We sell garage door drive kits online, direct to householders, and want our own DC worm gear motor for the next kit.
It will also be posted alone as a spare, and burnt-out motors are now our costliest returns.

1. Volume is 50,000 a year. We aim for a landed price of 15 euros.
2. 24 V DC, reversible: 4 N m at 160 rpm, and 10 N m briefly to free a stuck door. Our controller limits the current to 15 A.
3. At 4 N m it must run ten minutes from cold, or three minutes in every ten.
4. It bolts to our bracket with three M6 screws at 120 degrees on a 50.8 mm circle, one of them toward the motor's axis. The bracket has a 22 mm hole for the shaft. Seen from the shaft, with the motor body uppermost, the motor points left.
5. The shaft stands 29 mm beyond the mounting faces. Our sprocket has a 9.8 mm bore and a 3 x 3.7 Woodruff key centred 10 mm from the tip. It rests on a stop 17.5 mm from the tip, and an M5 screw entering 5 mm holds it.
6. The chain pulls across the key with up to 30 kg.
7. Behind the mounting faces there is room for 185 x 115 x 80 mm, not counting the flexible leads. Mass is at most 1.8 kg.
8. With the power off and the leads open, the door must still move by hand: at most 2 N m at the shaft.
9. A jammed door must not burn out the motor, which must recover by itself.
10. Noise is at most 55 dB(A) at 1 m, and the radio remote must not be disturbed.
11. It works in dusty, unheated garages from -10 to 40 °C. Grease must stay inside.
12. It must survive a 0.8 m drop in its carton, and a 40 N tug on the leads.

The maker should be a normal small-motor works, with casting, pressing, moulding, machining, gear cutting, heat treatment, finishing and winding, and the usual suppliers of magnets, bearings, springs, rubber, forgings and sintered parts.

## Design

## What the door asks of the motor

At 160 rpm the shaft turns at 16.8 rad/s, so 4 N m is 67 W of output. The hard cases are the 10 N m pull on a stuck door, the 30 kg (294 N) chain pull across the key, and a jam at 15 A. Both directions count equally, so every thrust path must work both ways.

## Two starts, so that the door can push back

A single-start worm on a 37-tooth wheel gives 37:1, and the motor would have to run at 5,920 rpm. With the same pitch diameter its lead angle is only 9.8 degrees. At the friction assumed below it would pass about 30% backward, and the door would need 0.02 x 37 / 0.30 = 2.5 N m, over the limit of 2 N m. Two starts give 18.5:1, 2,960 rpm and 19.9 degrees.

I estimate 72% efficiency for mesh and bushes, so the worm needs 4 / (18.5 x 0.72) = 0.30 N m. Driven backward, the mesh passes about 64%. With 0.02 N m of motor friction the door then needs 0.02 x 18.5 / 0.64 = 0.6 N m, plus the armature's cogging. The price of this is that the motor cannot hold a load. A door with a slack or broken spring could fall on someone, so before release the kit needs a catch on the door that grips when it drops too fast and leaves it free at hand speed.

## Acetal against polished steel

A bronze wheel would be stronger, but it costs more in metal and cutting, and it is louder. The price aim and the noise limit both point to acetal. The wheel is moulded on the knurled output shaft and hobbed there, so its teeth run true to the journals.

The teeth are 0.3 mm thicker than standard and the steel thread gives up that width. At 10 N m the tooth force is 10 / 0.0295 = 339 N. If one tooth takes it all at its tip, the root sees about 6 x 339 x 3.1 / (12 x 3.6²) = 41 MPa. Acetal yields at about 65 MPa cold but only 40 MPa at 80 °C, so the hot wheel must be worked out before release, and widened if it falls short. There is 0.25 mm of play for the acetal to swell when hot.

## One shaft from nose to cap

A separate motor joined to a gearbox needs another 6 mm bearing and a coupling of some 16 mm. That would make the length about 189 mm, and only 185 is allowed. So the worm is cut on the armature shaft, C45, hardened and polished.

Its 11.8 mm tips pass through the 12 mm bore of the main bearing, a 6901. The tip runs in a 5 mm sintered bush, and a 608 carries the rear.

The worm's thrust is 135 N rated and 339 N at the peak. Toward the nose it goes through the 6901 into a shoulder of the casting. Toward the rear it goes through the 608, a wave washer and a shim into the cap, and on to two M4 tie screws, at about 170 / 8.8 = 19 MPa each. A hard pad stands 0.2 mm behind the worm's tip and only stops a knock, such as a dropped parcel.

## Field and winding

Two ferrite arcs stand in a steel can 63 mm outside and 56 mm inside. I estimate 0.79 mWb per pole. Half of it crosses each 3.5 mm wall over some 68 mm of length, which is 1.66 T; a 2.5 mm wall would need 2.3 T and saturate. The arcs are bonded, with a bow spring in each gap to hold them apart while the glue cures.

The armature has 90 laminations of 0.5 mm with twelve slots, wound with twelve coils of 21 turns. Its 504 conductors give 504 x 0.00079 / 6.28 = 0.063 N m per ampere. The rated load plus friction therefore draws 0.32 / 0.063 = 5.1 A. Winding and brushes drop 4.3 V, which leaves (24 - 4.3) / 0.063 = 313 rad/s, or 161 rpm at the shaft. At 15 A the worm gets about 0.93 N m, and 10 N m then needs only 58% efficiency.

The input is 122 W, so 55 W is lost, of which about 29 W is in the motor. An armature of about 575 g stores some 250 J/K, so ten minutes warm it by about 70 K before any cooling, to 110 °C on a 40 °C day.

## One casting for gearbox and motor front

A gearbox with a bolted motor plate would add a joint between bearing seats that must line up. One A380 die casting carries the chamber, neck, flange and mounting bosses. The die opens along the output axis, and a slide forms the inside of the flange. The seats are then bored. At this volume the die is worth its cost.

The rear cap is a second casting. The can is turned from tube, with a 58 mm seat at each end for the castings' spigots. A spring pin at each end sets the angle of magnets and cap to the brushes. The cover is a flat 1.2 mm stamping on a sponge gasket, and three cast seats limit the gasket's squeeze to a third.

## The output under chain pull

Two flanged sintered bushes stand 21.9 mm apart between centres. The chain puts 294 x 46.7 / 21.9 = 627 N on the front one, and at rated load the gear forces add at most 170 N. That is under 9 MPa at 0.08 m/s. The chain also bends the shaft at the front circlip's groove: 294 x 19.3 / 87 = 65 MPa, or about 200 MPa with the notch, and C45 bears some 280 MPa.

The C45 shaft is held by a circlip and shim in front and by the wheel behind. A second circlip is the sprocket's stop. The key bears on the sprocket with 75 MPa at 4 N m and 188 MPa at 10 N m. The M5 thread is 6 mm deep and ends short of the key seat's deepest point.

## Brushes, leads and the jam

A moulded plate carries two brass guides with 6 x 8 mm carbon brushes, two suppression chokes and a self-resetting bimetal protector. The protector opens at 120 °C, or after 15 s at 15 A. When it closes again, the door could start unbidden on whoever is freeing it, so I specify the motor only for a controller that cancels its command once the current stops, and likewise any new one that draws no current because the protector is still open. A wire through each guide and brush parks the brush while the armature goes in.

Both leads leave through a rubber grommet. A cable tie behind the brush plate takes a pull. Outside, a sleeve and a steel clip guide them along the gearbox.

## Assembly and service

Bushes, pad, grommet and pin go into the housing first, then the finished brush plate. The wound and balanced armature follows, and the parking wires are drawn out. The can with its magnets slides over it, then the cap with a picked shim, and the tie screws close the motor. The wheel and shaft are twisted into the greased mesh from behind. The outer shim, circlips, key, gasket and cover finish it.

The cover comes off with three screws. The brushes are not meant to be changed, which keeps the can closed and cheap.

## Check against the brief

- **Price at 50,000 a year:** not costed. The acetal wheel, the single shaft, the combined casting and the flat cover serve it.
- **4 N m at 160 rpm, 10 N m peak:** 161 rpm is too close on an estimated flux; the turns must be matched to the measured one. 10 N m is within the motor's reach, but not yet shown for hot teeth. Both to be tested.
- **Duty:** three minutes in ten still has to be worked out; both cases to be tested.
- **Mounting, hand and shaft:** met, with three M6 on 50.8 mm and 29 mm of shaft; only shaft and circlip enter the 22 mm hole.
- **Chain pull:** the shaft's stress is within its limit by calculation; bush wear to be tested.
- **Room:** met, 166.6 x 101 x 70.7 mm of 185 x 115 x 80 mm.
- **Mass:** estimated at 1.5 kg; to be weighed.
- **Moving by hand:** estimated at 0.6 N m plus cogging; to be tested.
- **Jam:** not shown hot. 15 s at 15 A add some 15² x 0.7 x 15 / 54 = 44 K to copper at up to 110 °C, and class F ends at 155 °C. The warm protector's time must be worked out, or a faster one fitted; to be tested at 15 A, with the controller. The door then waits for a new command only if the controller cancels the old one. The brief doesn't say that it does, so this is open and must be settled before release.
- **Noise and radio:** to be tested.
- **Dust, grease and -10 to 40 °C:** to be tested. The output shaft has no lip seal, only its bush and shims, and I claim no ingress rating. If it leaks, the hub needs a seal.
- **Drop and lead pull:** to be tested.

One more weak spot is the wave washer. Rearward thrust lays it flat, at an estimated 1,100 MPa, so its life needs a reversing test.

The guard against a falling door is missed: the model doesn't have the catch. Its tripping speed, its grip and its place on the door have to be worked out from the door's weight and its speed by hand.

design.py (build123d, millimetres) builds the pieces and their assembly, and ends with product, the parts list, where each made piece names the folder of its shop programs. Its other words: bodies: what moves as one, the first standing still; joins: how the copies of a body hold; joints: a tree, each at 0 in the pose drawn; flexible: thin and springy; couples: gears, screws, belts and cables; cables: drawn only; order: each copy with the way it comes from, and how far; show: about six seconds of the product at work; stands: false if it is held, hung or bolted down; mounted: what a wall, door or bench holds; in_place: wound, tied or threaded where it sits; yearly: how many are made in a year; spec: the ratings, loads, sizes and flows of such a product; lead: screwed in along its way; aside: pushed off its place meanwhile; drives: what moves each axis; tools: tool points with their payload. Part 1 of 2:

FILE: design.py
"""63 mm brushed DC worm gear motor, left-hand: 24 V, 4 N m at 160 rpm, 37:2."""

import functools
import math

from build123d import *


# The gearbox has its own frame: origin where the output axis crosses the worm's plane,
# x along the worm, y up, z toward the shaft's tip. Motor pieces stand at stations,
# which are distances from the output axis toward the rear cap.

# Outer sizes
LENGTH, WIDTH, DEPTH = 166.6, 101, 70.7
CAN_D, CAN_L, CAN_EDGE = 63, 85, 0.2
CAN_BORE = 56  # the wall of 3.5 carries the magnets' flux at under 1.7 T
CAN_SEAT_D, CAN_SEAT_L, CAN_CONE_L = 58, 4, 2.5  # a seat for the spigot at each end, and a cone that leads the magnets in
FLANGE_T, CAP_T, CAP_BOSS_D, CAP_BOSS_H = 6, 6, 30, 3
DRAFT, CORE_DRAFT, WALL = 1.5, 2, 2.5
SLOPE, CORE_SLOPE = math.tan(math.radians(DRAFT)), math.tan(math.radians(CORE_DRAFT))
LEAD_IN, EDGE_BREAK = 0.5, 0.3

# Worm stage: normal module 1.5, right hand
MODULE, STARTS, TEETH, SHIFT, PRESSURE_ANGLE = 1.5, 2, 37, 0.05, 20
CENTRES, RATIO = 34, TEETH / STARTS
WORM_PITCH_D, WORM_D, WORM_ROOT_D, WORM_L = 8.8, 11.8, 5.6, 20
LEAD_ANGLE = math.degrees(math.asin(STARTS * MODULE / WORM_PITCH_D))
AXIAL_MODULE = MODULE / math.cos(math.radians(LEAD_ANGLE))
WORM_LEAD = STARTS * math.pi * AXIAL_MODULE
FLANK = math.tan(math.radians(PRESSURE_ANGLE)) * AXIAL_MODULE / MODULE
TOOTH_GAIN = 0.3  # the acetal teeth are so much thicker than standard, and the steel thread thinner
MESH_PLAY = 0.25  # room for the acetal to grow by 0.2 in radius when hot
WORM_GAP = math.pi * AXIAL_MODULE / 2 + TOOTH_GAIN + MESH_PLAY
WORM_ROOT_ANGLE, WORM_TIP_ANGLE = 31, 46  # the groove's opening below and above the pitch line: an involute worm's flanks are convex
WHEEL_PITCH_D = TEETH * AXIAL_MODULE
WHEEL_D, WHEEL_W, WHEEL_RIM_D, WHEEL_WEB, WHEEL_HUB_D, WHEEL_RIBS, WHEEL_RIB_T = 61.6, 12, 46.5, 2.6, 18, 6, 1.5
RIM_CORE_D, RIM_CORE_R, RIM_CORE_FLOOR, RIM_CORE_TAPER = 2, 25.7, 1.2, 0.07  # a pin from each face under every tooth's middle lets the deep rim cool without voids
WHEEL_LEAD = math.pi * WHEEL_PITCH_D / math.tan(math.radians(LEAD_ANGLE))

# Gear housing
LIP_R, LIP_T, LIP_W = WIDTH - CENTRES - CAN_D / 2, 2, 1
CHAMBER_R, CHAMBER_EDGE = 34, 2.3
ROOM_R, LAND_R = 31.5, 34  # the cover lies on a land of 2 or more all round the wheel's room
FACE_Z, BACK_Z = 11, -11
FLOOR_Z = FACE_Z - WALL
TUNNEL_R, TUNNEL_END, NOSE_R, NOSE_END, END_EDGE = 11, 22.5, 6.3, 28.7, 2
NECK_R, LUG_R, LUG_REACH = 16.3, 4, 15.2
BOSS_Z, BOSS_D, BOSS_CIRCLE, BOSS_ANGLES = DEPTH - CAN_D / 2, 13, 50.8, (90, 210, 330)
BOSS_THREAD, BOSS_DRILL = 12, 16
BOSS_CORE_D, BOSS_CORE_Z = 7.5, 19.5
HUB_D, HUB_Z, HUB_INNER_Z = 21, 38.4, 8
RING_W, RING_Z, PAD_D, ROOT_R = 2.2, 15, 6, 0.6
RIB_T, RIB_Z, BRACE_Z, BRACE_ANGLE, GUSSET_ANGLES, GUSSET_FOOT, GUSSET_EDGE = 2.4, 29, 22.5, 150, (30, 270), 20, 1
FIN_T, FIN_R, SEAM_W, SEAM_H = 2.6, 26.5, 1, 0.15
WEB_Y, TUNNEL_FOOT = 2, 6
EAR_W, EAR_Z, EAR_EDGE, EAR_ANGLE, EAR_R, EAR_ARC, TOP_EAR_X, TOP_EAR_Y = 15, -3, 1.5, 41, 40.5, 40.8, 1, 50.3
EAR_HOLE_IN, EAR_HOLE_ASIDE, EAR_WELL_D, EAR_WELL = 3, 4, 3.6, 1
EARS = [  # the middle of each ear's outer edge, with y outward; the side that its screw is on
    (Pos(TOP_EAR_X, TOP_EAR_Y), 1),
    (Rot(0, 0, 180 - EAR_ANGLE) * Pos(0, EAR_R), 1),
    (Rot(0, 0, 180 + EAR_ANGLE) * Pos(0, EAR_R), -1),
]
COVER_SCREWS = [tuple((ear * Pos(side * EAR_HOLE_ASIDE, -EAR_HOLE_IN)).position)[:2] for ear, side in EARS]

# Stations along the motor
AT_BOSS = LENGTH - LIP_R
AT_END = AT_BOSS - CAP_BOSS_H
AT_CAP = AT_END - CAP_T
AT_CAN = AT_CAP - CAN_L
AT_FLANGE = AT_CAN - FLANGE_T
AT_NECK = 23.5
AT_TUNNEL = 20.5
AT_FLOOR = AT_FLANGE + 3
FLANGE_SLOPE, FLANGE_EDGE = math.tan(math.radians(0.6)), 1.5
SPIGOT_D, SPIGOT_BORE, SPIGOT_L = CAN_SEAT_D - 0.05, 54, 3
TIE_R, TIE_ANGLE, TIE_L, TIE_HOLE, TIE_BOSS_D = 25.5, 16, 100, 4.5, 8
TIE_FUNNEL_D = 5  # leads the tie screws into the cap's threads
# A spring pin at the top of each spigot lies in a groove of the can's seat: they clock magnets and cap to the brushes
PIN_D, PIN_L, PIN_R, PIN_ANGLE, PIN_PLAY, PIN_GROOVE_L = 2, 6, 29.2, 270 - TIE_ANGLE, 0.2, 3.5  # ISO 8752
PIN_DEPTH = PIN_L - SPIGOT_L
BACKING_D, BACKING_H, BACKING_ANGLE = 10, 1, 50  # thickens the flange where it is relieved for the cover
AT_WASHER = AT_FLANGE + (TIE_R - 3) * FLANGE_SLOPE
TIES = [(TIE_R, 0), (-TIE_R, 0)]
LUGS = [(NECK_R, 0), (-NECK_R, 0)]
LUG_THREAD, LUG_DRILL, M3_HOLE, M3_L = 7.5, 8.7, 3.4, 10
MOTOR = Plane((0, CENTRES, 0), x_dir=(0, -math.sin(math.radians(TIE_ANGLE)), -math.cos(math.radians(TIE_ANGLE))), z_dir=(-1, 0, 0))
GROMMET_Y, GROMMET_Z, GROMMET_D, GROMMET_HOLE = CENTRES + 3.5, -21.6, 10.5, 7.5
GROMMET = tuple(MOTOR.to_local_coords(Vector(0, GROMMET_Y, GROMMET_Z)))[:2]

# Bearings: bore, outside, width
# Both ball bearings are pressed against shoulders of the armature. The worm's thrust, 135 N rated and 340 N peak, goes toward the nose
# through the main bearing into the neck, and toward the rear through the 608, the cap and the tie screws.
MAIN_BEARING, REAR_BEARING = (12, 24, 6), (8, 22, 7)  # 6901, 608
BUSH, BUSH_FLANGE = (10, 13, 10), (16, 1.5)  # ISO 2795
TIP_BUSH, TIP_PRESS = (5, 8, 5), 0.03
BUSH_RECESS_D, SHOULDER_D = 16.5, 21
PAD_T, THRUST_PAD_D, NOSE_FLOOR = 1, 7.6, 26.3
SHIM, REAR_SHIM = (10.1, 16, 0.5), (16.1, 21.9, 0.5)  # DIN 988
WAVE_WASHER, WAVE_H = (17, 21.5, 0.3), 0.5
AT_MAIN = AT_FLOOR - 8
AT_COLLAR = AT_MAIN + MAIN_BEARING[2]
NECK_PASSAGE = [(SHOULDER_D / 2, AT_MAIN), (SHOULDER_D / 2 - 0.1, AT_MAIN - 0.8), (7.8, AT_MAIN - 1.3), (7.6, AT_TUNNEL - 1)]
AT_POCKET = AT_BOSS - 2
AT_REAR = AT_POCKET - REAR_SHIM[2] - WAVE_H - REAR_BEARING[2]
CAP_RIBS, CAP_POCKET, CAP_HUB_D, CAP_RELIEF_D, CAP_RELIEF = 4, REAR_BEARING[1] + 0.02, 27, 15, 0.4

# Armature
LAMINATION_T, LAMINATIONS, ARMATURE_D, SLOTS, STACK_BORE = 0.5, 90, 45, 12, 10
LOCKS, LOCK_R, LOCK_D, LOCK_H = 4, 8.7, 2, 0.25  # half-shears, by which the die joins the sheets to a pack
STACK_L = LAMINATIONS * LAMINATION_T
TOOTH_W, SLOT_FLOOR, SLOT_TOP, SLOT_NECK, SLOT_MOUTH = 3, 11, 20, 21.2, 2.2
LINER_T, INSULATOR_T, INSULATOR_D, INSULATOR_L, INSULATOR_HUB_D, INSULATOR_SEAT = 0.25, 1.5, 44.4, 9, 14.6, 2.8
FRONT_BORE, REAR_SHOULDER_D, STEP_EDGE, SEAT_LEAD = 11.8, 9.5, 0.3, 1
LINER_R, LINER_TOP, LINER_L = 0.3, SLOT_TOP - 0.3, STACK_L + 2 * INSULATOR_T
COIL_R, COIL_H = 19.6, 7
COMMUTATOR_D, COMMUTATOR_BORE, COMMUTATOR_L, HOOK_R, HOOK_L = 23, 12, 16, 13, 3
AT_COMMUTATOR, AT_STACK = 37, 65.5
COLLAR_D, PRESS, SEAT = 13.8, 0.04, 0.006
TIP_D, TIP_X, WORM_NECK_D, WORM_NECK_L, WORM_SHANK_D = TIP_BUSH[0] - 0.03, 25.1, 5.5, 6, WORM_D

# Field
AIR_GAP, MAGNET_L, MAGNET_ARC, GLUE = 0.5, 55, 120, 0.05  # the magnets' edges are ground, to half a degree of arc
AT_MAGNET = AT_STACK + (STACK_L - MAGNET_L) / 2
BOW_T, BOW_R, BOW_ANGLE, BOW_LEG = 0.3, 13, 105, 2.5
BOW_CENTRE = CAN_BORE / 2 - BOW_T - BOW_R
BOW_TAB_W, BOW_TAB_L = 2, 1.4
BOW_W = MAGNET_L + 0.2 + 2 * BOW_TAB_W

# Brush gear
FOOT_D, FOOT_H, PLATE_T, PLATE_D, PLATE_BORE = 7, 2, 2.5, 53, 24.8  # the main bearing passes through the plate
PILOT_D, PILOT_L, PILOT_SEAT_D, PILOT_SEAT = 27.3, 1, 27.5, 1.2
AT_PLATE = AT_FLOOR + FOOT_H
AT_DECK = AT_PLATE + PLATE_T
BRUSH_W, BRUSH_H, BRUSH_END, BRUSH_PLAY = 6, 8, 20, 0.2
GUIDE_T, GUIDE_R, GUIDE_FROM, GUIDE_TO, GUIDE_HALF = 0.4, 0.4, 12.5, 24, 9.2
GUIDE_W, GUIDE_H = BRUSH_W + BRUSH_PLAY, BRUSH_H + BRUSH_PLAY
PIGTAIL_R, PIGTAIL_SLOT = 18, (13.7, 20.4, 1.6)
PARK_D, PARK_R, PARK_Z, PARK_LIFT = 1.2, 19.2, 3, 1.2  # a wire through guide and brush holds the brush back while the armature goes in
RIVET_D, RIVET_HOLE, RIVET_X, RIVET_Y = 2, 2.1, 6.1, 17.5
RIVET_WELL_D, RIVET_WELL = 4.2, 0.9  # keeps the live heads 1.7 from the casting
RIVETS = [(a * RIVET_X, b * RIVET_Y) for b in (1, -1) for a in (1, -1)]
POST_R, POST_T, POST_W = 24.6, 1.5, 5
SPRING_D, SPRING_WIRE, SPRING_COILS, SPRING_FREE, SPRING_L = 5, 0.35, 5, 13.5, POST_R - BRUSH_END
CHOKE_D, CHOKE_L, CHOKE_PIN, CHOKE_X, CHOKE_Y, CUP_H = 6, 12, 4, -14.5, 14, 3
CHOKES = [(CHOKE_X, CHOKE_Y), (CHOKE_X, -CHOKE_Y)]
PROTECTOR, PROTECTOR_AT, PROTECTOR_PIN, PROTECTOR_PITCH = (3.6, 7, 13), (15, 12.5), 3, 4
AT_LEADS, LEAD_R = AT_DECK + CHOKE_L + CHOKE_PIN - 1.3, 18.6
WASHER_3, SPRING_WASHER_3, WASHER_4, SPRING_WASHER_4 = (3.2, 7, 0.5), (3.1, 6.2, 0.8), (4.3, 9, 0.8), (4.1, 7.6, 0.9)  # ISO 7089, DIN 127

# Output shaft
SHAFT_D, SHAFT_OUT, JOURNAL_D, SHAFT_EDGE = 9.8, 29, BUSH[0] - 0.03, 0.7
TIP_Z = BOSS_Z + SHAFT_OUT
HEAD_D, HEAD_BACK, HEAD_GROOVE, END_PLAY = 11.8, -8.5, (-1.5, 1.5), 0.1
HEAD_Z = HUB_INNER_Z - BUSH_FLANGE[1] - SHIM[2] - END_PLAY
END_THREAD, END_DRILL = 6, 7.5  # ends short of the key seat's deepest point
GROOVE_D, GROOVE_W, CIRCLIP_T = 9.6, 1.1, 1  # DIN 471, 10 mm
GROOVES_Z = (HUB_Z + SHIM[2], TIP_Z - 17.5 - GROOVE_W)
KEY_W, KEY_H, KEY_D, KEY_DEPTH, KEY_Z = 3, 3.7, 10, 2.5, TIP_Z - 10  # Woodruff key DIN 6888: 75 MPa on the hub at 4 N m
KEY_X = SHAFT_D / 2 - KEY_DEPTH + KEY_D / 2
KEY_SEAT_W = KEY_W - 0.02

# Cover, clip and leads
COVER_T, GASKET_T, GASKET_FITTED, COVER_GAP, COVER_CORNER = 1.2, 1.5, 1, 0.3, 0.6
GASKET_WINDOW_R = 27.5
COVER_SEAT_D = 5.3  # the screws draw the cover on three cast seats, which set the gasket's squeeze
COVER_Z = BACK_Z - GASKET_FITTED - COVER_T
SLEEVE_D, SLEEVE_BORE, SLEEVE_X, SLEEVE_BEND, SLEEVE_LEAN, SLEEVE_TOP = 7.4, 6.4, -5, 8.2, 13, 76
CLIP_T, CLIP_W, CLIP_R, CLIP_TAIL, CLIP_WRAP, CLIP_TIP, CLIP_LOOP_R = 1.2, 6, 1.2, 3.6, 230, 1.4, SLEEVE_D / 2 - 0.1
CLIP_LOOP = (SLEEVE_X - COVER_SCREWS[0][0], CLIP_T + CLIP_LOOP_R)
SLEEVE_Z = COVER_Z - CLIP_LOOP[1]
LEAD_D, LEAD_PITCH = 2.5, 2.6
LEAD_GRIP, LEAD_SLOT = 0.2, 3.2  # the grommet squeezes each lead, and a tie on the brush plate takes a pull
STRAP_W, STRAP_T, STRAP_HEAD = 2.5, 1, 4.4
LOOSE_LEAD = [  # the rest of the 300 mm leads: x, y, z and direction
    (-17, 83.5, -17, (-1, 0.25, 0)),
    (-50, 88, -17, (-1, 0.08, -0.05)),
    (-78, 84, -34, (-0.8, -0.45, -0.8)),
    (-90, 58, -50, (0, -1, -0.2)),
    (-66, 34, -52, (1, -0.1, 0)),
    (-22, 32, -52, (1, 0, 0)),
]


def polar(r, degrees):
    return r * math.cos(math.radians(degrees)), r * math.sin(math.radians(degrees))


def off_axis(shape):
    return math.hypot(shape.center().X, shape.center().Y)


def half_section(points, rounds=()):
    """A profile of (radius, z) points to revolve about z; rounds: (index of a corner, radius)."""
    with BuildSketch(Plane.XZ) as section:
        with BuildLine():
            Polyline(points, close=True)
        make_face()
        for index, radius in rounds:
            fillet(section.vertices().sort_by_distance(points[index])[0], radius)
    return section.sketch


def turned(points, rounds=()):
    with BuildPart() as part:
        revolve(half_section(points, rounds), Axis.Z)
    return part.part


def ring(bore, outside, width, edge=0):
    with BuildPart() as part:
        with BuildSketch():
            Circle(outside / 2)
            Circle(bore / 2, mode=Mode.SUBTRACT)
        extrude(amount=width)
        if edge:
            chamfer(part.edges().filter_by(GeomType.CIRCLE), edge)
    return part.part


def tapped_hole(d, pitch, thread, drill):
    """A blind tapped hole from z = 0 downward, with its countersink and the drill's point."""
    r, core = d / 2, (d - pitch) / 2
    return turned([(0, 1), (r + 0.2, 1), (r + 0.2, 0), (r, -0.2), (r, -thread), (core, -thread), (core, -drill), (0, -drill - 0.36 * core)])


def arch(r, back, x0, x1, foot=None):
    """A drafted U about the worm's axis, open toward z = back, from x0 to x1; foot: the y to which its lower side is carried."""
    wide = r / math.cos(math.radians(DRAFT)) - back * SLOPE
    side, rise = polar(r, DRAFT)
    with BuildPart() as part:
        with BuildSketch(Plane.YZ.offset(x0 - 2)):
            with BuildLine():
                if foot is None:
                    RadiusArc((CENTRES + side, rise), (CENTRES, r), -r)
                    RadiusArc((CENTRES, r), (CENTRES - side, rise), -r)
                    Polyline((CENTRES - side, rise), (CENTRES - wide, back), (CENTRES + wide, back), (CENTRES + side, rise))
                else:
                    RadiusArc((CENTRES + side, rise), (CENTRES, r), -r)
                    Polyline((CENTRES, r), (foot, r), (foot, back), (CENTRES + wide, back), (CENTRES + side, rise))
            make_face()
        extrude(amount=x1 - x0 + 4)
        split(bisect_by=Plane((x1, 0, 0), z_dir=(-1, 0, -SLOPE)))
        split(bisect_by=Plane((x0, 0, 0), z_dir=(1, 0, -SLOPE)))
    return part.part


def rounded_end(solid):
    """Rounds the edges of an arch's end at +x, except those of its back and foot."""
    with BuildPart() as part:
        add(solid)
        end = part.faces().sort_by(Axis.X)[-1]
        fillet([e for e in end.edges() if e.center().Z > BACK_Z + 1 and e.center().Y > WEB_Y + CENTRES / 3], END_EDGE)
    return part.part


def rib(outline, thickness, rounds=()):
    """A drafted rib along x with that side view of (x, z) points, thickness wide at its top."""
    top, low = max(z for _, z in outline), min(z for _, z in outline)
    root = thickness / 2 + (top - low) * SLOPE
    with BuildPart() as part:
        extrude(half_section(outline, rounds), amount=root + 1, both=True)
        for side in (1, -1):
            split(bisect_by=Plane((0, side * root, low), z_dir=(0, -side, -SLOPE)))
    return part.part


def post(d, low, top):
    """A drafted round post, d across at its top."""
    return turned([(0, low), (d / 2 + (top - low) * SLOPE, low), (d / 2, top), (0, top)])


def gusset():
    """A rib that falls from the hub to the ring with a rounded back, and runs on over the ring to the rim."""
    hub, low = HUB_D / 2, FACE_Z - 2
    run, thickness = (GUSSET_FOOT - hub) / (RIB_Z - RING_Z), RIB_T - 0.2
    with BuildPart() as part:
        add(rib([(hub - 1, low), (hub + (RIB_Z - low) * run, low), (hub - 1, RIB_Z + 1 / run)], thickness - 2 * SLOPE / run))
        fillet(part.edges().sort_by(SortBy.LENGTH)[-2:], GUSSET_EDGE)
        add(rib([(hub - 1, low), (CHAMBER_R - 0.2, low), (CHAMBER_R - 0.5, RING_Z), (hub - 1, RING_Z)], thickness + 2 * (RIB_Z - RING_Z) * SLOPE, [(2, 4.5)]))
    return part.part


def lug():
    """A screw lug on the front of the neck, in the gearbox's frame, about y = 0."""
    with BuildPart() as part:
        add(Pos(0, -CENTRES, LUG_REACH) * arch(LUG_R, -8, -AT_FLANGE - 1, -AT_NECK - 0.5))
        end = part.faces().sort_by(Axis.X)[-1]
        fillet(end.edges().sort_by(Axis.Z)[1:], 1)
    return part.part


def motor_flange():
    """Neck, flange and spigot, about the motor's axis; the flange's face is drafted both ways from the parting."""
    rim, spigot, end = CAN_D / 2, SPIGOT_D / 2, AT_CAN + SPIGOT_L
    with BuildPart() as part:
        revolve(half_section([(0, AT_FLANGE - 1), (rim, AT_FLANGE - 1), (rim, AT_CAN), (spigot, AT_CAN), (spigot, end), (0, end)]), Axis.Z)
        for side in (1, -1):
            split(bisect_by=Plane((0, 0, AT_FLANGE), z_dir=(*polar(side * FLANGE_SLOPE, -TIE_ANGLE), 1)))
        fillet(part.edges().filter_by(lambda e: e.geom_type != GeomType.LINE and e.center().Z < AT_FLANGE + 1), FLANGE_EDGE)
        revolve(half_section([(0, AT_NECK - 0.5), (NECK_R, AT_NECK + 0.2), (NECK_R, AT_FLOOR), (0, AT_FLOOR)], [(1, FLANGE_EDGE)]), Axis.Z)
    return part.part


@functools.cache
def housing_skin():
    """The housing's outside as one solid."""
    with BuildPart() as part:
        # wheel chamber, worm tunnel and nose
        back_r = CHAMBER_R + (FACE_Z - BACK_Z) * SLOPE
        revolve(half_section([(0, BACK_Z), (back_r, BACK_Z), (CHAMBER_R, FACE_Z), (0, FACE_Z)]), Axis.Z)
        add(arch(TUNNEL_R, BACK_Z, -AT_CAN - SPIGOT_L, TUNNEL_END, foot=TUNNEL_FOOT))
        fillet(part.edges().filter_by(lambda e: abs(e.center().Z) < 1 and e.center().Y > 1 and abs(off_axis(e) - CHAMBER_R) < 1), 1)
        fillet(part.faces().sort_by(Axis.Z)[-1].edges().sort_by(Axis.Y)[0], CHAMBER_EDGE)
        split(bisect_by=Plane.YZ.offset(-LIP_R))
        add(rounded_end(arch(NOSE_R, BACK_Z, TUNNEL_END - 3, NOSE_END)))
        # lip and ears for the cover
        with BuildSketch(Plane.XY.offset(BACK_Z)):
            Circle(LIP_R)
            with Locations((-AT_NECK - 2, CENTRES + TUNNEL_R + LIP_W + 0.2)):
                RectangleRounded(AT_NECK + 2 + TUNNEL_END + LIP_W + 0.2, TUNNEL_R + LIP_W + 3, 2.5, align=(Align.MIN, Align.MAX))
        extrude(amount=LIP_T)
        for k, (place, _) in enumerate(EARS):
            with Locations(place):
                add(ear(curved=k > 0))
        with Locations(*[Pos(x, y, EAR_Z + 1) * Rot(180, 0, 0) for x, y in COVER_SCREWS]):
            add(post(EAR_WELL_D, 0, EAR_WELL + 1), mode=Mode.SUBTRACT)
        with Locations(*[Pos(x, y, BACK_Z) * Rot(180, 0, 0) for x, y in COVER_SCREWS]):
            add(post(COVER_SEAT_D, 0, GASKET_FITTED))
        # neck and motor flange, with the web, fin and lugs that tie them in
        with Locations(MOTOR.location):
            add(motor_flange())
        with BuildSketch(Plane.XZ.offset(-WEB_Y)):
            with BuildLine():
                Polyline((-LIP_R - 0.1, BACK_Z), (-LIP_R - 0.4, 0), (-LIP_R + 1.5, FACE_Z - 3), (-AT_FLANGE, FACE_Z), (-AT_NECK, FACE_Z), (-AT_NECK, BACK_Z), close=True)
            make_face()
        extrude(amount=-2 * WEB_Y)
        with BuildSketch():
            with BuildLine():
                Polyline((-AT_FLANGE - 1, CENTRES + NECK_R - 2), (-AT_NECK - 2, CENTRES + NECK_R - 2), (-AT_NECK - 2, CENTRES + NECK_R - 0.2), (-AT_FLANGE - 1, CENTRES + FIN_R + 1), close=True)
            make_face()
        extrude(amount=FIN_T / 2, both=True)
        with BuildSketch(Plane.YZ.offset(-AT_CAN)):  # the die's seam across the flange's rim
            with Locations((CENTRES + CAN_D / 2, 0)):
                Polygon((SEAM_H, 0), (-SEAM_H, SEAM_W), (-SEAM_H, -SEAM_W), align=None)
        extrude(amount=FLANGE_T - FLANGE_EDGE - 0.1, dir=(1, 0, 0))
        aside = polar(NECK_R, TIE_ANGLE)[1]
        with Locations(Pos(0, CENTRES + aside), Pos(0, CENTRES - aside) * Rot(180, 0, 0)):
            add(lug())
        # a blend where the neck and its lugs meet the flange
        level = part.edges().filter_by(GeomType.ELLIPSE).filter_by_position(Axis.X, -AT_FLANGE - 0.4, -AT_FLANGE)
        fillet([e for e in level if off_axis(MOTOR.to_local_coords(e)) < TIE_R], ROOT_R)
        # flange and neck are relieved behind the back face, so that the cover's land runs on past them
        relief = LAND_R + COVER_GAP
        revolve(half_section([(0, BACK_Z), (relief, BACK_Z), (relief + (CAN_D / 2 + BACK_Z) * SLOPE, -CAN_D / 2), (0, -CAN_D / 2)]), Axis.Z, mode=Mode.SUBTRACT)
        # hub, bosses, ring and ribs on the face
        add(post(HUB_D, FACE_Z - 1, HUB_Z))
        with PolarLocations(BOSS_CIRCLE / 2, len(BOSS_ANGLES), BOSS_ANGLES[0]):
            add(post(BOSS_D, FACE_Z - 1, BOSS_Z))
        inner, outer, lean = (BOSS_CIRCLE - RING_W) / 2, (BOSS_CIRCLE + RING_W) / 2, (RING_Z - FACE_Z + 1) * CORE_SLOPE
        revolve(half_section([(inner - lean, FACE_Z - 1), (outer + lean, FACE_Z - 1), (outer, RING_Z), (inner, RING_Z)]), Axis.Z)
        with PolarLocations(BOSS_CIRCLE / 2, 6):
            add(post(PAD_D, FACE_Z - 1, RING_Z))
        with PolarLocations(0, len(BOSS_ANGLES), BOSS_ANGLES[0]):
            add(rib([(HUB_D / 2 - 1, FACE_Z - 1), (BOSS_CIRCLE / 2 - 4, FACE_Z - 1), (BOSS_CIRCLE / 2 - 4, RIB_Z), (HUB_D / 2 - 1, RIB_Z)], RIB_T))
        for angle in GUSSET_ANGLES:
            add(gusset(), rotation=(0, 0, angle))
        reach = (AT_FLANGE + 1.6) / abs(polar(1, BRACE_ANGLE)[0])
        with Locations(Rot(0, 0, BRACE_ANGLE)):
            add(rib([(HUB_D / 2 - 1, FACE_Z - 1), (reach, FACE_Z - 1), (reach, BRACE_Z), (HUB_D / 2 - 1, BRACE_Z)], RIB_T))
        # blends at the roots: all round the pockets inside the ring, and along the ring's outside
        fields = [f for f in part.faces().filter_by(Plane.XY) if abs(f.center().Z - FACE_Z) < 0.01]
        fillet([e for f in fields for e in f.edges() if off_axis(f) < inner or e.geom_type == GeomType.CIRCLE and off_axis(e) < CHAMBER_R - CHAMBER_EDGE - 0.2], ROOT_R)
    return part.part


def ear_outline(curved):
    """The outer edge of the two lower ears is an arc about the output axis."""
    with BuildSketch() as outline:
        with Locations((0, EAR_ARC - EAR_R if curved else 0)):
            Rectangle(EAR_W, 8, align=(Align.CENTER, Align.MAX))
        if curved:
            with Locations((0, -EAR_R)):
                Circle(EAR_ARC, mode=Mode.INTERSECT)
        fillet(outline.vertices().filter_by(lambda v: abs(v.X) > 1), EAR_EDGE)
    return outline.sketch


def ear(curved):
    with BuildPart() as part:
        extrude(Pos(0, 0, BACK_Z) * ear_outline(curved), amount=EAR_Z - BACK_Z, taper=DRAFT)
    return part.part


@functools.cache
def housing_room(seat_z=HUB_INNER_Z):
    """What the die's core forms behind the face: wheel room, worm tunnel and the hollows under bosses and ears."""
    behind = -CAN_D / 2 - 2
    with BuildPart() as part:
        seat = HUB_D / 2 - (FLOOR_Z - seat_z)
        points = [(0, behind), (ROOM_R + (FLOOR_Z - behind) * SLOPE, behind), (ROOM_R, FLOOR_Z), (HUB_D / 2, FLOOR_Z), (seat, seat_z), (0, seat_z)]
        revolve(half_section(points, [(2, 1)]), Axis.Z)
        add(arch(FLOOR_Z, behind, -AT_TUNNEL, TUNNEL_END - WALL, foot=CENTRES / 2))
        with PolarLocations(BOSS_CIRCLE / 2, len(BOSS_ANGLES), BOSS_ANGLES[0]):
            add(turned([(0, FLOOR_Z - 1), (BOSS_CORE_D / 2, FLOOR_Z - 1), (BOSS_CORE_D / 2 - 0.6, BOSS_CORE_Z), (0, BOSS_CORE_Z)], [(2, 1.5)]))
        for place, side in EARS:
            with Locations(place * Pos(-side * 2.8, -3.8, BACK_Z)):
                add(turned([(0, -2), (1.9, -2), (1.5, 5.5), (0, 5.5)], [(2, 1)]))
    return part.part


@functools.cache
def flange_room():
    """What the die's slide forms inside the flange, about the motor's axis."""
    floor, end = AT_FLOOR, AT_CAN + SPIGOT_L + 1
    with BuildPart() as part:
        revolve(half_section([(0, floor), (SPIGOT_BORE / 2, floor), (SPIGOT_BORE / 2 + (end - floor) * CORE_SLOPE, end), (0, end)], [(1, 0.8)]), Axis.Z)
        with Locations(*TIES):
            add(post(TIE_BOSS_D - 0.6, floor - 1, end + 1), mode=Mode.SUBTRACT)
        with Locations(polar(SPIGOT_BORE / 2, BACKING_ANGLE)):
            add(post(BACKING_D, floor - 1, floor + BACKING_H), mode=Mode.SUBTRACT)
    return part.part


def make_gear_housing():
    with BuildPart() as part:
        add(housing_skin())
        # the rims of the faced bosses and hub are broken
        chamfer([e for e in part.edges() if e.center().Z > HUB_Z - 0.01 and e.geom_type == GeomType.CIRCLE], EDGE_BREAK)
        add(housing_room(), mode=Mode.SUBTRACT)
        with Locations(MOTOR.location):
            add(flange_room(), mode=Mode.SUBTRACT)
            # seats of the brush plate's pilot, of the 6901 bearing, and of the tip bush in the nose
            pilot, mouth, r, tip = PILOT_SEAT_D / 2, AT_FLOOR - PILOT_SEAT, MAIN_BEARING[1] / 2, TIP_BUSH[1] / 2
            add(turned([(0, AT_FLOOR + 1), (pilot, AT_FLOOR + 1), (pilot, mouth), (r + LEAD_IN, mouth), (r, mouth - LEAD_IN), (r, AT_MAIN), *NECK_PASSAGE,
                        (tip, AT_TUNNEL - 1), (tip, -NOSE_FLOOR), (0, -NOSE_FLOOR)]), mode=Mode.SUBTRACT)
            end, r = AT_CAN + SPIGOT_L, SPIGOT_D / 2
            add(turned([(r - LEAD_IN - 1, end + 1), (r + 1, end + 1), (r + 1, end - LEAD_IN - 1)]), mode=Mode.SUBTRACT)
        with Locations(*[MOTOR.location * Pos(x, y, AT_FLOOR) for x, y in LUGS]):
            add(tapped_hole(3, 0.5, LUG_THREAD, LUG_DRILL), mode=Mode.SUBTRACT)
        with BuildSketch(MOTOR.offset(AT_FLANGE - 0.5)):
            with Locations(*TIES):
                Circle(TIE_HOLE / 2)
            with Locations(GROMMET):
                Circle(GROMMET_HOLE / 2)
        extrude(amount=FLANGE_T + SPIGOT_L + 1, mode=Mode.SUBTRACT)
        with BuildSketch(MOTOR.offset(AT_CAN - PIN_DEPTH)):
            with Locations(polar(PIN_R, PIN_ANGLE)):
                Circle(PIN_D / 2)
        extrude(amount=PIN_L + 1, mode=Mode.SUBTRACT)
        # seats of the two output bushes
        r, recess = BUSH[1] / 2, HUB_Z - BUSH_FLANGE[1]
        revolve(half_section([(0, HUB_INNER_Z - 1), (r + LEAD_IN + 1, HUB_INNER_Z - 1), (r, HUB_INNER_Z + LEAD_IN), (r, recess - 0.3), (r + 0.3, recess), (BUSH_RECESS_D / 2, recess), (BUSH_RECESS_D / 2, HUB_Z + 1), (0, HUB_Z + 1)]), Axis.Z, mode=Mode.SUBTRACT)
        with Locations(*[(*polar(BOSS_CIRCLE / 2, angle), BOSS_Z) for angle in BOSS_ANGLES]):
            add(tapped_hole(6, 1, BOSS_THREAD, BOSS_DRILL), mode=Mode.SUBTRACT)
        with BuildSketch(Plane.XY.offset(COVER_Z)):
            with Locations(*COVER_SCREWS):
                Circle(1.5)
        extrude(amount=EAR_Z - COVER_Z + 2, mode=Mode.SUBTRACT)
    return part.part


def back_face():
    """The housing's back face, clear of the flange and the neck."""
    flange, neck = (CENTRES - math.sqrt(r ** 2 - BACK_Z ** 2) - COVER_GAP for r in (CAN_D / 2, NECK_R))
    with BuildSketch() as outline:
        Circle(LIP_R)
        with Locations((-AT_FLANGE - 2, CENTRES + TUNNEL_R + LIP_W + 0.2)):
            Rectangle(AT_FLANGE + 2 + TUNNEL_END + LIP_W + 0.2, TUNNEL_R + LIP_W, align=(Align.MIN, Align.MAX))
        with Locations((-AT_FLANGE - 2, 0)):
            Rectangle(AT_FLANGE, CENTRES + 1, align=(Align.MIN, Align.MIN))
        with Locations((NOSE_END + 0.3, CENTRES)):
            Rectangle(NOSE_END, 2 * NOSE_R + 0.6, align=(Align.MAX, Align.CENTER))
        for k, (place, _) in enumerate(EARS):
            with Locations(place):
                add(ear_outline(curved=k > 0))
        for x, y in ((COVER_GAP - AT_FLANGE, flange), (COVER_GAP - AT_NECK, neck)):
            with Locations((x, y)):
                Rectangle(CAN_D, CAN_D, align=(Align.MAX, Align.MIN), mode=Mode.SUBTRACT)
        Circle(LAND_R)
    return outline.sketch


def sharp_corners(sketch):
    edges = sketch.face().outer_wire().order_edges()
    return [sketch.vertices().sort_by_distance(b @ 0)[0] for a, b in zip(edges[-1:] + edges[:-1], edges) if (a % 1).get_angle(b % 0) > 1]


@functools.cache
def cover_outline():
    with BuildSketch() as outline:
        add(back_face())
        fillet(sharp_corners(outline.sketch_local), COVER_CORNER)
    return outline.sketch


@functools.cache
def gasket_outline():
    """Notched round the cover's three seats."""
    clear = COVER_SEAT_D / 2 + 0.35
    with BuildSketch() as outline:
        add(back_face())
        with Locations(*[place * Pos(side * (EAR_HOLE_ASIDE + 0.8), -EAR_HOLE_IN - clear) for place, side in EARS]):
            Rectangle(2 * (clear + 0.8), 8, align=(Align.CENTER, Align.MIN), mode=Mode.SUBTRACT)
        fillet(sharp_corners(outline.sketch_local), COVER_CORNER)
    return outline.sketch


def make_gear_cover():
    with BuildPart() as part:
        extrude(cover_outline(), amount=COVER_T, dir=(0, 0, 1))
        with Locations(*COVER_SCREWS):
            Hole(M3_HOLE / 2)
    return part.part


def make_gasket():
    with BuildPart() as part:
        extrude(gasket_outline(), amount=GASKET_T, dir=(0, 0, 1))
        Hole(GASKET_WINDOW_R)
    return part.part


def make_cable_clip():
    """Origin: the screw's hole, on the face that lies on the cover."""
    x, z = CLIP_LOOP
    heel = x + CLIP_LOOP_R + CLIP_T + CLIP_R
    with BuildPart() as part:
        with BuildSketch(Plane.XZ):
            with BuildLine():
                Polyline((heel, CLIP_T), (CLIP_TAIL, CLIP_T), (CLIP_TAIL, 0), (heel, 0))
                tips = []
                for inset in (0, CLIP_T):
                    r, bend = CLIP_LOOP_R + inset, CLIP_T + CLIP_R - inset
                    RadiusArc((heel, inset), (x + r, CLIP_T + CLIP_R), bend)
                    Line((x + r, CLIP_T + CLIP_R), (x + r, z))
                    loop = CenterArc((x, z), r, 0, CLIP_WRAP)
                    tips.append(Line(loop @ 1, loop @ 1 + loop % 1 * CLIP_TIP) @ 1)
                Line(*tips)
            make_face()
        extrude(amount=CLIP_W / 2, both=True)
        Hole(M3_HOLE / 2)
    return part.part


def make_can():
    with BuildPart() as part:
        r, seat = CAN_D / 2, CAN_SEAT_D / 2
        end = [(CAN_BORE / 2, CAN_SEAT_L + CAN_CONE_L), (seat, CAN_SEAT_L), (seat, LEAD_IN), (seat + LEAD_IN, 0), (r - CAN_EDGE, 0), (r, CAN_EDGE)]
        revolve(half_section(end + [(x, CAN_L - z) for x, z in end[::-1]]), Axis.Z)
        # grooves for the two spring pins, on +x
        with BuildSketch(Plane.XY, Plane.XY.offset(CAN_L - PIN_GROOVE_L)):
            SlotCenterPoint((PIN_R - PIN_D, 0), (PIN_R, 0), PIN_D + PIN_PLAY)
        extrude(amount=PIN_GROOVE_L, mode=Mode.SUBTRACT)
    return part.part


def cap_skin():
    """The rear cap's outside; z = 0 is the can's end."""
    r, boss = CAN_D / 2, CAP_BOSS_D / 2
    return turned([(0, -SPIGOT_L), (SPIGOT_D / 2, -SPIGOT_L), (SPIGOT_D / 2, 0), (r, 0), (r - CAP_T * SLOPE, CAP_T), (boss + CAP_BOSS_H * CORE_SLOPE, CAP_T), (boss, CAP_T + CAP_BOSS_H), (0, CAP_T + CAP_BOSS_H)], [(4, 0.5), (5, 0.5), (6, 0.4)])


@functools.cache
def cap_room():
    """The hollow of the rear cap round its bearing boss, screw bosses and ribs."""
    floor, mouth, top = CAP_T - WALL, -SPIGOT_L - 1, AT_REAR - AT_CAP
    rim, boss = SPIGOT_BORE / 2, CAP_HUB_D / 2
    with BuildPart() as part:
        revolve(half_section([(0, mouth), (rim + 0.3, mouth), (rim, floor), (boss + 0.25, floor), (boss, top), (0, top)]), Axis.Z)
        with Locations(*[Pos(x, y) * Rot(180, 0, 0) for x, y in TIES]):
            add(post(TIE_BOSS_D - 0.4, -floor - 1, -top), mode=Mode.SUBTRACT)
        with Locations(*[Rot(0, 0, 360 * k / CAP_RIBS) * Rot(180, 0, 0) for k in range(CAP_RIBS)]):
            add(rib([(boss - 1, -floor - 1), (rim + 1, -floor - 1), (rim + 1, -0.5), (boss - 1, -0.5)], 2), mode=Mode.SUBTRACT)
        fillet([e for e in part.edges() if max(v.Z for v in e.vertices()) > floor - 0.01], ROOT_R)
    return part.part


def tie_funnel():
    top, r = AT_REAR - AT_CAP, TIE_FUNNEL_D / 2
    mouth = -SPIGOT_L - 1
    return turned([(0, mouth), (r + (top - mouth) * CORE_SLOPE, mouth), (r, top), (0, top + r)])


def make_rear_cap():
    with BuildPart() as part:
        add(cap_skin())
        add(cap_room(), mode=Mode.SUBTRACT)
        # pocket in which the 608 bearing floats
        r, top, floor = CAP_POCKET / 2, AT_REAR - AT_CAP, AT_POCKET - AT_CAP
        revolve(half_section([(0, top - 1), (r + LEAD_IN + 1, top - 1), (r, top + LEAD_IN), (r, floor), (CAP_RELIEF_D / 2, floor), (CAP_RELIEF_D / 2 - 0.3, floor + CAP_RELIEF), (0, floor + CAP_RELIEF)]), Axis.Z, mode=Mode.SUBTRACT)
        r = SPIGOT_D / 2
        revolve(half_section([(r - LEAD_IN - 1, -SPIGOT_L - 1), (r + 1, -SPIGOT_L - 1), (r + 1, -SPIGOT_L + LEAD_IN + 1)]), Axis.Z, mode=Mode.SUBTRACT)
        with Locations(*TIES):
            Hole(2)
            add(tie_funnel(), mode=Mode.SUBTRACT)
        with Locations(polar(PIN_R, PIN_ANGLE)):
            r = PIN_D / 2
            add(turned([(0, -SPIGOT_L - 1), (r, -SPIGOT_L - 1), (r, PIN_DEPTH), (0, PIN_DEPTH + 0.6 * r)]), mode=Mode.SUBTRACT)
    return part.part


def make_spring_pin():
    """As it sits in its hole, with its slit toward +x."""
    with BuildPart() as part:
        add(ring(0.6 * PIN_D, PIN_D + PRESS, PIN_L))
        chamfer(part.edges().filter_by(GeomType.CIRCLE).group_by(SortBy.RADIUS)[-1], 0.25)
        Box(PIN_D, 0.2, PIN_L, align=(Align.MIN, Align.CENTER, Align.MIN), mode=Mode.SUBTRACT)
    return part.part


def armature_shaft_profile():
    """(radius, station) from the worm's tip to the rear journal, each seat with a cone that leads on to it; without its knurl and centre holes."""
    tip, worm, neck, shank, collar = TIP_D / 2, WORM_D / 2, WORM_NECK_D / 2, WORM_SHANK_D / 2, COLLAR_D / 2
    main, rear = ((bearing[0] + SEAT) / 2 for bearing in (MAIN_BEARING, REAR_BEARING))
    commutator, front, stack = ((bore + PRESS) / 2 for bore in (COMMUTATOR_BORE, FRONT_BORE, STACK_BORE))
    half, hooks, end = WORM_L / 2, AT_COMMUTATOR + COMMUTATOR_L, AT_REAR + REAR_BEARING[2]
    return [(tip - 0.4, -TIP_X), (tip, -TIP_X + 0.4), (tip, -half), (worm - 1, -half), (worm, -half + 1), (worm, half - 1), (worm - 1, half), (neck, half), (neck, half + WORM_NECK_L),
            (shank, half + WORM_NECK_L + shank - neck), (shank, AT_MAIN - SEAT_LEAD), (main, AT_MAIN), (main, AT_COLLAR), (collar, AT_COLLAR), (collar, AT_COMMUTATOR),
            (commutator, AT_COMMUTATOR), (commutator, hooks), (front, hooks + SEAT_LEAD), (front, AT_STACK - STEP_EDGE), (front - STEP_EDGE, AT_STACK), (stack, AT_STACK),
            (stack, AT_STACK + STACK_L + INSULATOR_L), (REAR_SHOULDER_D / 2, AT_REAR), (rear, AT_REAR), (rear, end - LEAD_IN), (rear - LEAD_IN, end)]


def worm_gap(d):
    """The width of the worm's groove at that diameter."""
    angle = WORM_TIP_ANGLE if d > WORM_PITCH_D else WORM_ROOT_ANGLE
    return WORM_GAP + (d - WORM_PITCH_D) * math.tan(math.radians(angle / 2))


def worm_groove():
    """One turn of the worm's groove; it starts on +x at z = 0."""
    with BuildPart() as part:
        with BuildLine() as path:
            Helix(WORM_LEAD, WORM_LEAD, WORM_PITCH_D / 2)
        with BuildSketch(Plane.XZ) as section:
            with BuildLine():
                low, high = (ThreePointArc(*[(d / 2, side * worm_gap(d) / 2) for d in (WORM_ROOT_D, WORM_PITCH_D, WORM_D + 0.3)]) for side in (-1, 1))
                Line(low @ 0, high @ 0)
                Line(low @ 1, high @ 1)
            make_face()
        sweep(section.sketch, path.line, is_frenet=True)
    return part.part


def make_armature_shaft():
    profile = armature_shaft_profile()
    with BuildPart() as worm:
        revolve(half_section([(0, -WORM_L / 2), *profile[3:7], (0, WORM_L / 2)]), Axis.Z)
        groove = worm_groove()
        for start in range(STARTS):
            for turn in (-1.5, -0.5, 0.5):
                with Locations(Pos(0, 0, turn * WORM_LEAD) * Rot(0, 0, 360 * (start / STARTS + turn))):
                    add(groove, mode=Mode.SUBTRACT)
    with BuildPart() as part:
        add(worm.part)
        revolve(half_section([(0, -TIP_X), *profile[:3], (0, -WORM_L / 2)]), Axis.Z)
        revolve(half_section([(0, WORM_L / 2), *profile[7:], (0, profile[-1][1])]), Axis.Z)
    return part.part


def slot_half_width(r, inset=0):
    half = math.pi / SLOTS
    return r * math.tan(half) - (TOOTH_W / 2 + inset) / math.cos(half)


def slot_corners():
    """One armature slot about +x, out through the rim: (x, y, corner radius)."""
    side = [(SLOT_FLOOR, slot_half_width(SLOT_FLOOR), 0.3), (SLOT_TOP, slot_half_width(SLOT_TOP), 0.3), (SLOT_NECK, SLOT_MOUTH / 2, 0), (ARMATURE_D / 2 + 1, SLOT_MOUTH / 2, 0)]
    return [(x, -y, r) for x, y, r in side] + side[::-1]


def slotted_disc(d, bore):
    with BuildSketch() as slot:
        Polygon([(x, y) for x, y, _ in slot_corners()], align=None)
        for x, y, r in slot_corners():
            if r:
                fillet(slot.vertices().sort_by_distance((x, y))[0], r)
    with BuildSketch() as disc:
        Circle(d / 2)
        Circle(bore / 2, mode=Mode.SUBTRACT)
        with PolarLocations(0, SLOTS, 180 / SLOTS):
            add(slot.sketch, mode=Mode.SUBTRACT)
    return disc.sketch


def locks(d, low, top):
    with BuildPart() as part:
        with BuildSketch(Plane.XY.offset(low)):
            with PolarLocations(LOCK_R, LOCKS):
                Circle(d / 2)
        extrude(amount=top - low)
    return part.part


def make_lamination():
    """Its four pegs are pressed into the pits of the next sheet."""
    with BuildPart() as part:
        extrude(slotted_disc(ARMATURE_D, STACK_BORE), amount=LAMINATION_T)
        add(locks(LOCK_D, LAMINATION_T, LAMINATION_T + LOCK_H))
        add(locks(LOCK_D, 0, LOCK_H), mode=Mode.SUBTRACT)
    return part.part


def insulator_bore(bore):
    """A short seat at the hub's end, and a drafted lead up to it."""
    r, seat = bore / 2, INSULATOR_L - INSULATOR_SEAT
    return turned([(0, 0), (r + 0.25, 0), (r + 0.15, seat - 0.4), (r, seat), (r, INSULATOR_L), (0, INSULATOR_L)])


def insulator(bore):
    with BuildPart() as part:
        extrude(slotted_disc(INSULATOR_D, bore), amount=INSULATOR_T)
        add(post(INSULATOR_HUB_D - 0.4, INSULATOR_T, INSULATOR_L))
        add(insulator_bore(bore), mode=Mode.SUBTRACT)
    return part.part


def insulator_pits():
    return locks(LOCK_D + 0.1, 0, LOCK_H + 0.1)


def make_end_insulator():
    """Its pits take the pegs of the pack's last sheet."""
    with BuildPart() as part:
        add(insulator(STACK_BORE))
        add(insulator_pits(), mode=Mode.SUBTRACT)
    return part.part


def make_front_insulator():
    """Sits on the step against which the pack is pressed; its pegs lie in the pits of the first sheet."""
    with BuildPart() as part:
        add(insulator(FRONT_BORE))
        add(locks(LOCK_D - 0.1, -LOCK_H, 0))
    return part.part


def make_slot_liner():
    """A polyester channel that lies on the floor and flanks of the slot about +x."""
    low, high = SLOT_FLOOR + LINER_T, LINER_TOP
    lean = polar(LINER_T, 90 + 180 / SLOTS)
    outer = [(high, slot_half_width(high)), (SLOT_FLOOR, slot_half_width(SLOT_FLOOR))]
    inner = [(low, slot_half_width(low, LINER_T)), (high - lean[0], slot_half_width(high) - lean[1])]
    with BuildPart() as part:
        with BuildSketch() as section:
            Polygon(outer + [(x, -y) for x, y in outer[::-1] + inner[::-1]] + inner, align=None)
            for (x, y), r in ((outer[1], LINER_R + LINER_T), (inner[0], LINER_R)):
                fillet([section.vertices().sort_by_distance((x, side * y))[0] for side in (1, -1)], r)
        extrude(amount=LINER_L, dir=(0, 0, 1))
    return part.part


def make_winding():
    """Twelve lap coils of 21 turns: the bundles in the slots, the two heads and the ends to the commutator's hooks; z = 0 is the stack's front face."""
    low, high, hub = SLOT_FLOOR + LINER_T, COIL_R - 0.3, INSULATOR_HUB_D / 2 + 0.1
    hook, head = AT_COMMUTATOR + COMMUTATOR_L - AT_STACK, -INSULATOR_T - COIL_H
    with BuildPart() as part:
        with BuildSketch(Plane.XY.offset(-INSULATOR_T - 1)) as bundles:
            with PolarLocations(0, SLOTS):
                Polygon([(r, side * slot_half_width(r, LINER_T)) for r, side in ((low, -1), (high, -1), (high, 1), (low, 1))], align=None)
            chamfer(bundles.vertices(), 0.3)
        extrude(amount=LINER_L + 2)
        for z, way in ((-INSULATOR_T, -1), (STACK_L + INSULATOR_T, 1)):
            revolve(half_section([(hub, z), (COIL_R, z), (COIL_R, z + way * COIL_H), (hub, z + way * COIL_H)], [(2, 5.5), (3, 1.5)]), Axis.Z)
        with PolarLocations(0, SLOTS, 180 / SLOTS):
            add(coil_end(hook, head))
    return part.part


def coil_end(hook, head):
    with BuildPart() as part:
        with BuildSketch(Plane.XZ):
            with BuildLine():
                Polyline((HOOK_R - 1.4, hook), (HOOK_R, hook), (HOOK_R + 2, head + 1), (HOOK_R + 0.6, head + 1), close=True)
            make_face()
        extrude(amount=0.7, both=True)
    return part.part


def make_commutator():
    """As skimmed; twelve bars and their insulating hub as one solid."""
    with BuildPart() as part:
        add(ring(COMMUTATOR_BORE, COMMUTATOR_D, COMMUTATOR_L, 0.3))
        with BuildSketch():
            with PolarLocations(COMMUTATOR_D / 2, SLOTS):
                Rectangle(2, 0.5)
        extrude(amount=COMMUTATOR_L, mode=Mode.SUBTRACT)
        with BuildSketch(Plane.XY.offset(COMMUTATOR_L - HOOK_L)):
            with PolarLocations(HOOK_R - 1.2, SLOTS, 180 / SLOTS):
                Rectangle(2.4, 1.6)
        extrude(amount=HOOK_L)
    return part.part


def make_magnet():
    with BuildPart() as part:
        inner, outer = ARMATURE_D / 2 + AIR_GAP, CAN_BORE / 2 - GLUE
        revolve(half_section([(inner + 1, 0), (outer - 0.5, 0), (outer, 0.5), (outer, MAGNET_L - 0.5), (outer - 0.5, MAGNET_L), (inner + 1, MAGNET_L), (inner, MAGNET_L - 1), (inner, 1)]), Axis.Z, MAGNET_ARC)
    return part.part


def bow_section(leg):
    c, s = polar(1, BOW_ANGLE / 2)
    with BuildSketch() as section:
        with BuildLine():
            tips = []
            for r in (BOW_R, BOW_R + BOW_T):
                knee = (BOW_CENTRE + r * c, r * s)
                tips.append((knee[0] - leg * s, knee[1] + leg * c))
                RadiusArc((BOW_CENTRE + r, 0), knee, -r)
                Line(knee, tips[-1])
            Line(*tips)
            mirror(about=Plane.XZ)
        make_face()
    return section.sketch


def make_magnet_spring():
    """A bow, curved over its span, whose crown lies on the can, behind the tie screw, and whose legs push the magnets' edges apart; a tab at each corner reaches behind their ends."""
    with BuildPart() as part:
        extrude(bow_section(BOW_LEG), amount=BOW_W, dir=(0, 0, 1))
        for z in (0, BOW_W - BOW_TAB_W):
            extrude(Pos(0, 0, z) * bow_section(BOW_LEG + BOW_TAB_L), amount=BOW_TAB_W, dir=(0, 0, 1))
    return part.part


def rivet_wells():
    with BuildPart() as part:
        with Locations(*RIVETS):
            add(post(RIVET_WELL_D, 0, RIVET_WELL))
    return part.part

def make_brush_plate():
    with BuildPart() as part:
        with BuildSketch():
            Circle(PLATE_D / 2)
            Circle(PLATE_BORE / 2, mode=Mode.SUBTRACT)
            with Locations(*TIES):
                Circle(TIE_BOSS_D / 2 + 0.4, mode=Mode.SUBTRACT)
            with Locations(Pos(*GROMMET) * Rot(0, 0, -TIE_ANGLE) * Pos(2.5, 0)):
                SlotCenterToCenter(8, LEAD_SLOT, mode=Mode.SUBTRACT)
            with Locations(*LUGS):
                Circle(M3_HOLE / 2, mode=Mode.SUBTRACT)
            with Locations(*RIVETS):
                Circle(RIVET_HOLE / 2, mode=Mode.SUBTRACT)
        extrude(amount=PLATE_T)
        add(rivet_wells(), mode=Mode.SUBTRACT)
        # a pilot that centres it in the neck, and a foot under each screw
        bore, pilot, end = PLATE_BORE / 2, PILOT_D / 2, -FOOT_H - PILOT_L
        revolve(half_section([(bore, 0), (pilot, 0), (pilot, end + 0.3), (pilot - 0.3, end), (bore, end)]), Axis.Z)
        with BuildSketch(Plane.XY.offset(-FOOT_H)):
            with Locations(*LUGS):
                Circle(FOOT_D / 2)
                Circle(M3_HOLE / 2, mode=Mode.SUBTRACT)
        extrude(amount=FOOT_H)
        # posts behind the brush springs, and cups for the chokes and the protector
        with BuildSketch(Plane.XY.offset(PLATE_T)):
            with PolarLocations(POST_R + POST_T / 2 - 0.03, 2, 90):
                Rectangle(POST_T, POST_W)
        extrude(amount=BRUSH_H - 1, taper=0.6)
        inner = CHOKE_D / 2 + GLUE
        with Locations(*[(x, y, PLATE_T) for x, y in CHOKES]):
            add(turned([(inner, 0), (inner + 1.3, 0), (inner + 1.2, CUP_H), (inner + 0.1, CUP_H)]))
        with BuildSketch(Plane.XY.offset(PLATE_T)):
            with Locations(PROTECTOR_AT):
                for rim, mode in ((GLUE + 1.3, Mode.ADD), (GLUE, Mode.SUBTRACT)):
                    RectangleRounded(PROTECTOR[0] + 2 * rim, PROTECTOR[1] + 2 * rim, 1 + rim, mode=mode)
        extrude(amount=CUP_H, taper=DRAFT)
    return part.part


def make_brush_guide():
    """A hat section along y; z = 0 lies on the brush plate, the origin on the motor's axis."""
    wall, top = GUIDE_W / 2, GUIDE_H + GUIDE_T
    with BuildPart() as part:
        with BuildSketch(Plane.XZ.offset(-GUIDE_FROM)) as section:
            half = [(GUIDE_HALF, 0), (GUIDE_HALF, GUIDE_T), (wall + GUIDE_T, GUIDE_T), (wall + GUIDE_T, top)]
            under = [(wall, GUIDE_H), (wall, 0)]
            Polygon(half + [(-x, z) for x, z in half[::-1] + under[::-1]] + under, align=None)
            for corners, r in (((half[2], under[0]), GUIDE_R), ((half[3], under[1]), GUIDE_R + GUIDE_T)):
                fillet([section.vertices().sort_by_distance((side * x, z))[0] for x, z in corners for side in (1, -1)], r)
        extrude(amount=GUIDE_TO - GUIDE_FROM, dir=(0, 1, 0))
        with BuildSketch():
            with Locations(*RIVETS[:2]):
                Circle(RIVET_HOLE / 2)
            start, end, width = PIGTAIL_SLOT
            with Locations((0, (start + end) / 2)):
                SlotCenterToCenter(end - start, width, rotation=90)
        extrude(amount=top, mode=Mode.SUBTRACT)
        with Locations((0, PARK_R, PARK_Z)):
            Cylinder(PARK_D / 2, 2 * GUIDE_HALF, rotation=(0, 90, 0), mode=Mode.SUBTRACT)
    return part.part


def make_brush():
    with BuildPart() as part:
        with BuildSketch(Plane.XZ.offset(-BRUSH_END)) as section:
            Rectangle(BRUSH_W, BRUSH_H, align=(Align.CENTER, Align.MIN))
            chamfer(section.vertices(), 0.4)
        extrude(amount=BRUSH_END - COMMUTATOR_D / 2 + 1)
        Hole(COMMUTATOR_D / 2)
        with Locations((0, PARK_R - PARK_LIFT, PARK_Z - BRUSH_PLAY / 2)):
            Cylinder(PARK_D / 2, BRUSH_W, rotation=(0, 90, 0), mode=Mode.SUBTRACT)
    return part.part


def make_brush_spring():
    """The room of a coil spring that presses with 2.3 N on a new brush and 1.3 N on a worn one."""
    return ring(SPRING_D - 2 * SPRING_WIRE, SPRING_D, SPRING_L)


def make_choke():
    with BuildPart() as part:
        r = CHOKE_D / 2
        revolve(half_section([(0, 0), (r, 0), (r, CHOKE_L - 1), (r - 1, CHOKE_L - 1), (r - 1, CHOKE_L), (0.5, CHOKE_L), (0.5, CHOKE_L + CHOKE_PIN), (0, CHOKE_L + CHOKE_PIN)], [(1, 0.4), (2, 0.4)]), Axis.Z)
    return part.part


def make_protector():
    """A bimetal switch in a flat case, with its two terminals on top."""
    thickness, width, height = PROTECTOR
    with BuildPart() as part:
        with BuildSketch():
            RectangleRounded(thickness, width, 1)
        extrude(amount=height)
        with BuildSketch(Plane.XY.offset(height)):
            with GridLocations(0, PROTECTOR_PITCH, 1, 2):
                Circle(0.5)
        extrude(amount=PROTECTOR_PIN)
    return part.part


def make_thrust_pad():
    """Stands 0.2 off the worm's tip and only stops a knock; the main bearing carries the thrust."""
    with BuildPart() as part:
        Cylinder(THRUST_PAD_D / 2, PAD_T, align=(Align.CENTER, Align.CENTER, Align.MIN))
    return part.part


def head_groove():
    (low, high), head, journal = HEAD_GROOVE, HEAD_D / 2, JOURNAL_D / 2
    return [(head, low), (journal, low), (journal, high), (head, high)]


def make_output_shaft():
    head, journal, end, groove = HEAD_D / 2, JOURNAL_D / 2, SHAFT_D / 2, GROOVE_D / 2
    inner, outer = GROOVES_Z
    with BuildPart() as part:
        revolve(half_section([(0, HEAD_BACK), (head - LEAD_IN, HEAD_BACK), (head, HEAD_BACK + LEAD_IN), *head_groove(), (head, HEAD_Z), (journal, HEAD_Z),
                              (journal, inner), (groove, inner), (groove, inner + GROOVE_W), (journal, inner + GROOVE_W), (journal, outer), (groove, outer), (groove, outer + GROOVE_W), (end, outer + GROOVE_W),
                              (end, TIP_Z - SHAFT_EDGE), (end - SHAFT_EDGE, TIP_Z), (0, TIP_Z)]), Axis.Z)
        with Locations((0, 0, TIP_Z)):
            add(tapped_hole(5, 0.8, END_THREAD, END_DRILL), mode=Mode.SUBTRACT)
        with Locations((KEY_X, 0, KEY_Z)):
            Cylinder(KEY_D / 2, KEY_SEAT_W, rotation=(90, 0, 0), mode=Mode.SUBTRACT)
    return part.part


def wheel_teeth():
    """The wheel's section at z = 0, with a tooth on +x."""
    pitch, tip = WHEEL_PITCH_D / 2, WHEEL_D / 2
    root, base = pitch + (SHIFT - 1.25) * MODULE, pitch * math.cos(math.atan(FLANK))
    thickness = math.pi * AXIAL_MODULE / 2 + 2 * SHIFT * MODULE * FLANK + TOOTH_GAIN

    def involute(r):
        return math.tan(math.acos(base / r)) - math.acos(base / r)

    def flank(r, middle, side):
        return polar(r, middle + side * math.degrees(thickness / WHEEL_PITCH_D + involute(pitch) - involute(r)))

    with BuildSketch() as section:
        with BuildLine():
            for k in range(TEETH):
                middle = 360 * k / TEETH
                for side in (-1, 1):
                    ThreePointArc(*[flank(r, middle, side) for r in (root, (root + tip) / 2, tip)])
                RadiusArc(flank(tip, middle, -1), flank(tip, middle, 1), -tip)
                RadiusArc(flank(root, middle, 1), flank(root, middle + 360 / TEETH, -1), -root)
        make_face()
    return section.face()


def wheel_pockets():
    """What the mould cores out of the wheel between its ribs, staggered from side to side, and out of its rim."""
    with BuildSketch(Plane.XY.offset(WHEEL_WEB / 2)) as floors:
        Circle(WHEEL_RIM_D / 2)
        Circle(WHEEL_HUB_D / 2, mode=Mode.SUBTRACT)
        with PolarLocations(0, WHEEL_RIBS // 2, 90 / WHEEL_RIBS, 180):
            Rectangle(WHEEL_D, WHEEL_RIB_T, mode=Mode.SUBTRACT)
        fillet(floors.vertices(), 1.2)
    with BuildPart() as part:
        extrude(floors.sketch, amount=WHEEL_W / 2, dir=(0, 0, 1), taper=-DRAFT)
        fillet(part.edges().group_by(Axis.Z)[0], ROOT_R)
        r, floor, mouth = RIM_CORE_D / 2, RIM_CORE_FLOOR / 2, WHEEL_W / 2 + 1
        with PolarLocations(RIM_CORE_R, TEETH):
            add(turned([(0, floor), (r, floor), (r + RIM_CORE_TAPER, mouth), (0, mouth)], [(1, ROOT_R / 2)]))
        add(part.part, rotation=(180, 0, 0))
    return part.part


def wheel_bore():
    """The room of the output shaft's knurled head, whose groove keys the wheel endwise."""
    head = HEAD_D / 2
    return turned([(0, HEAD_BACK), (head, HEAD_BACK), *head_groove(), (head, WHEEL_W), (0, WHEEL_W)])
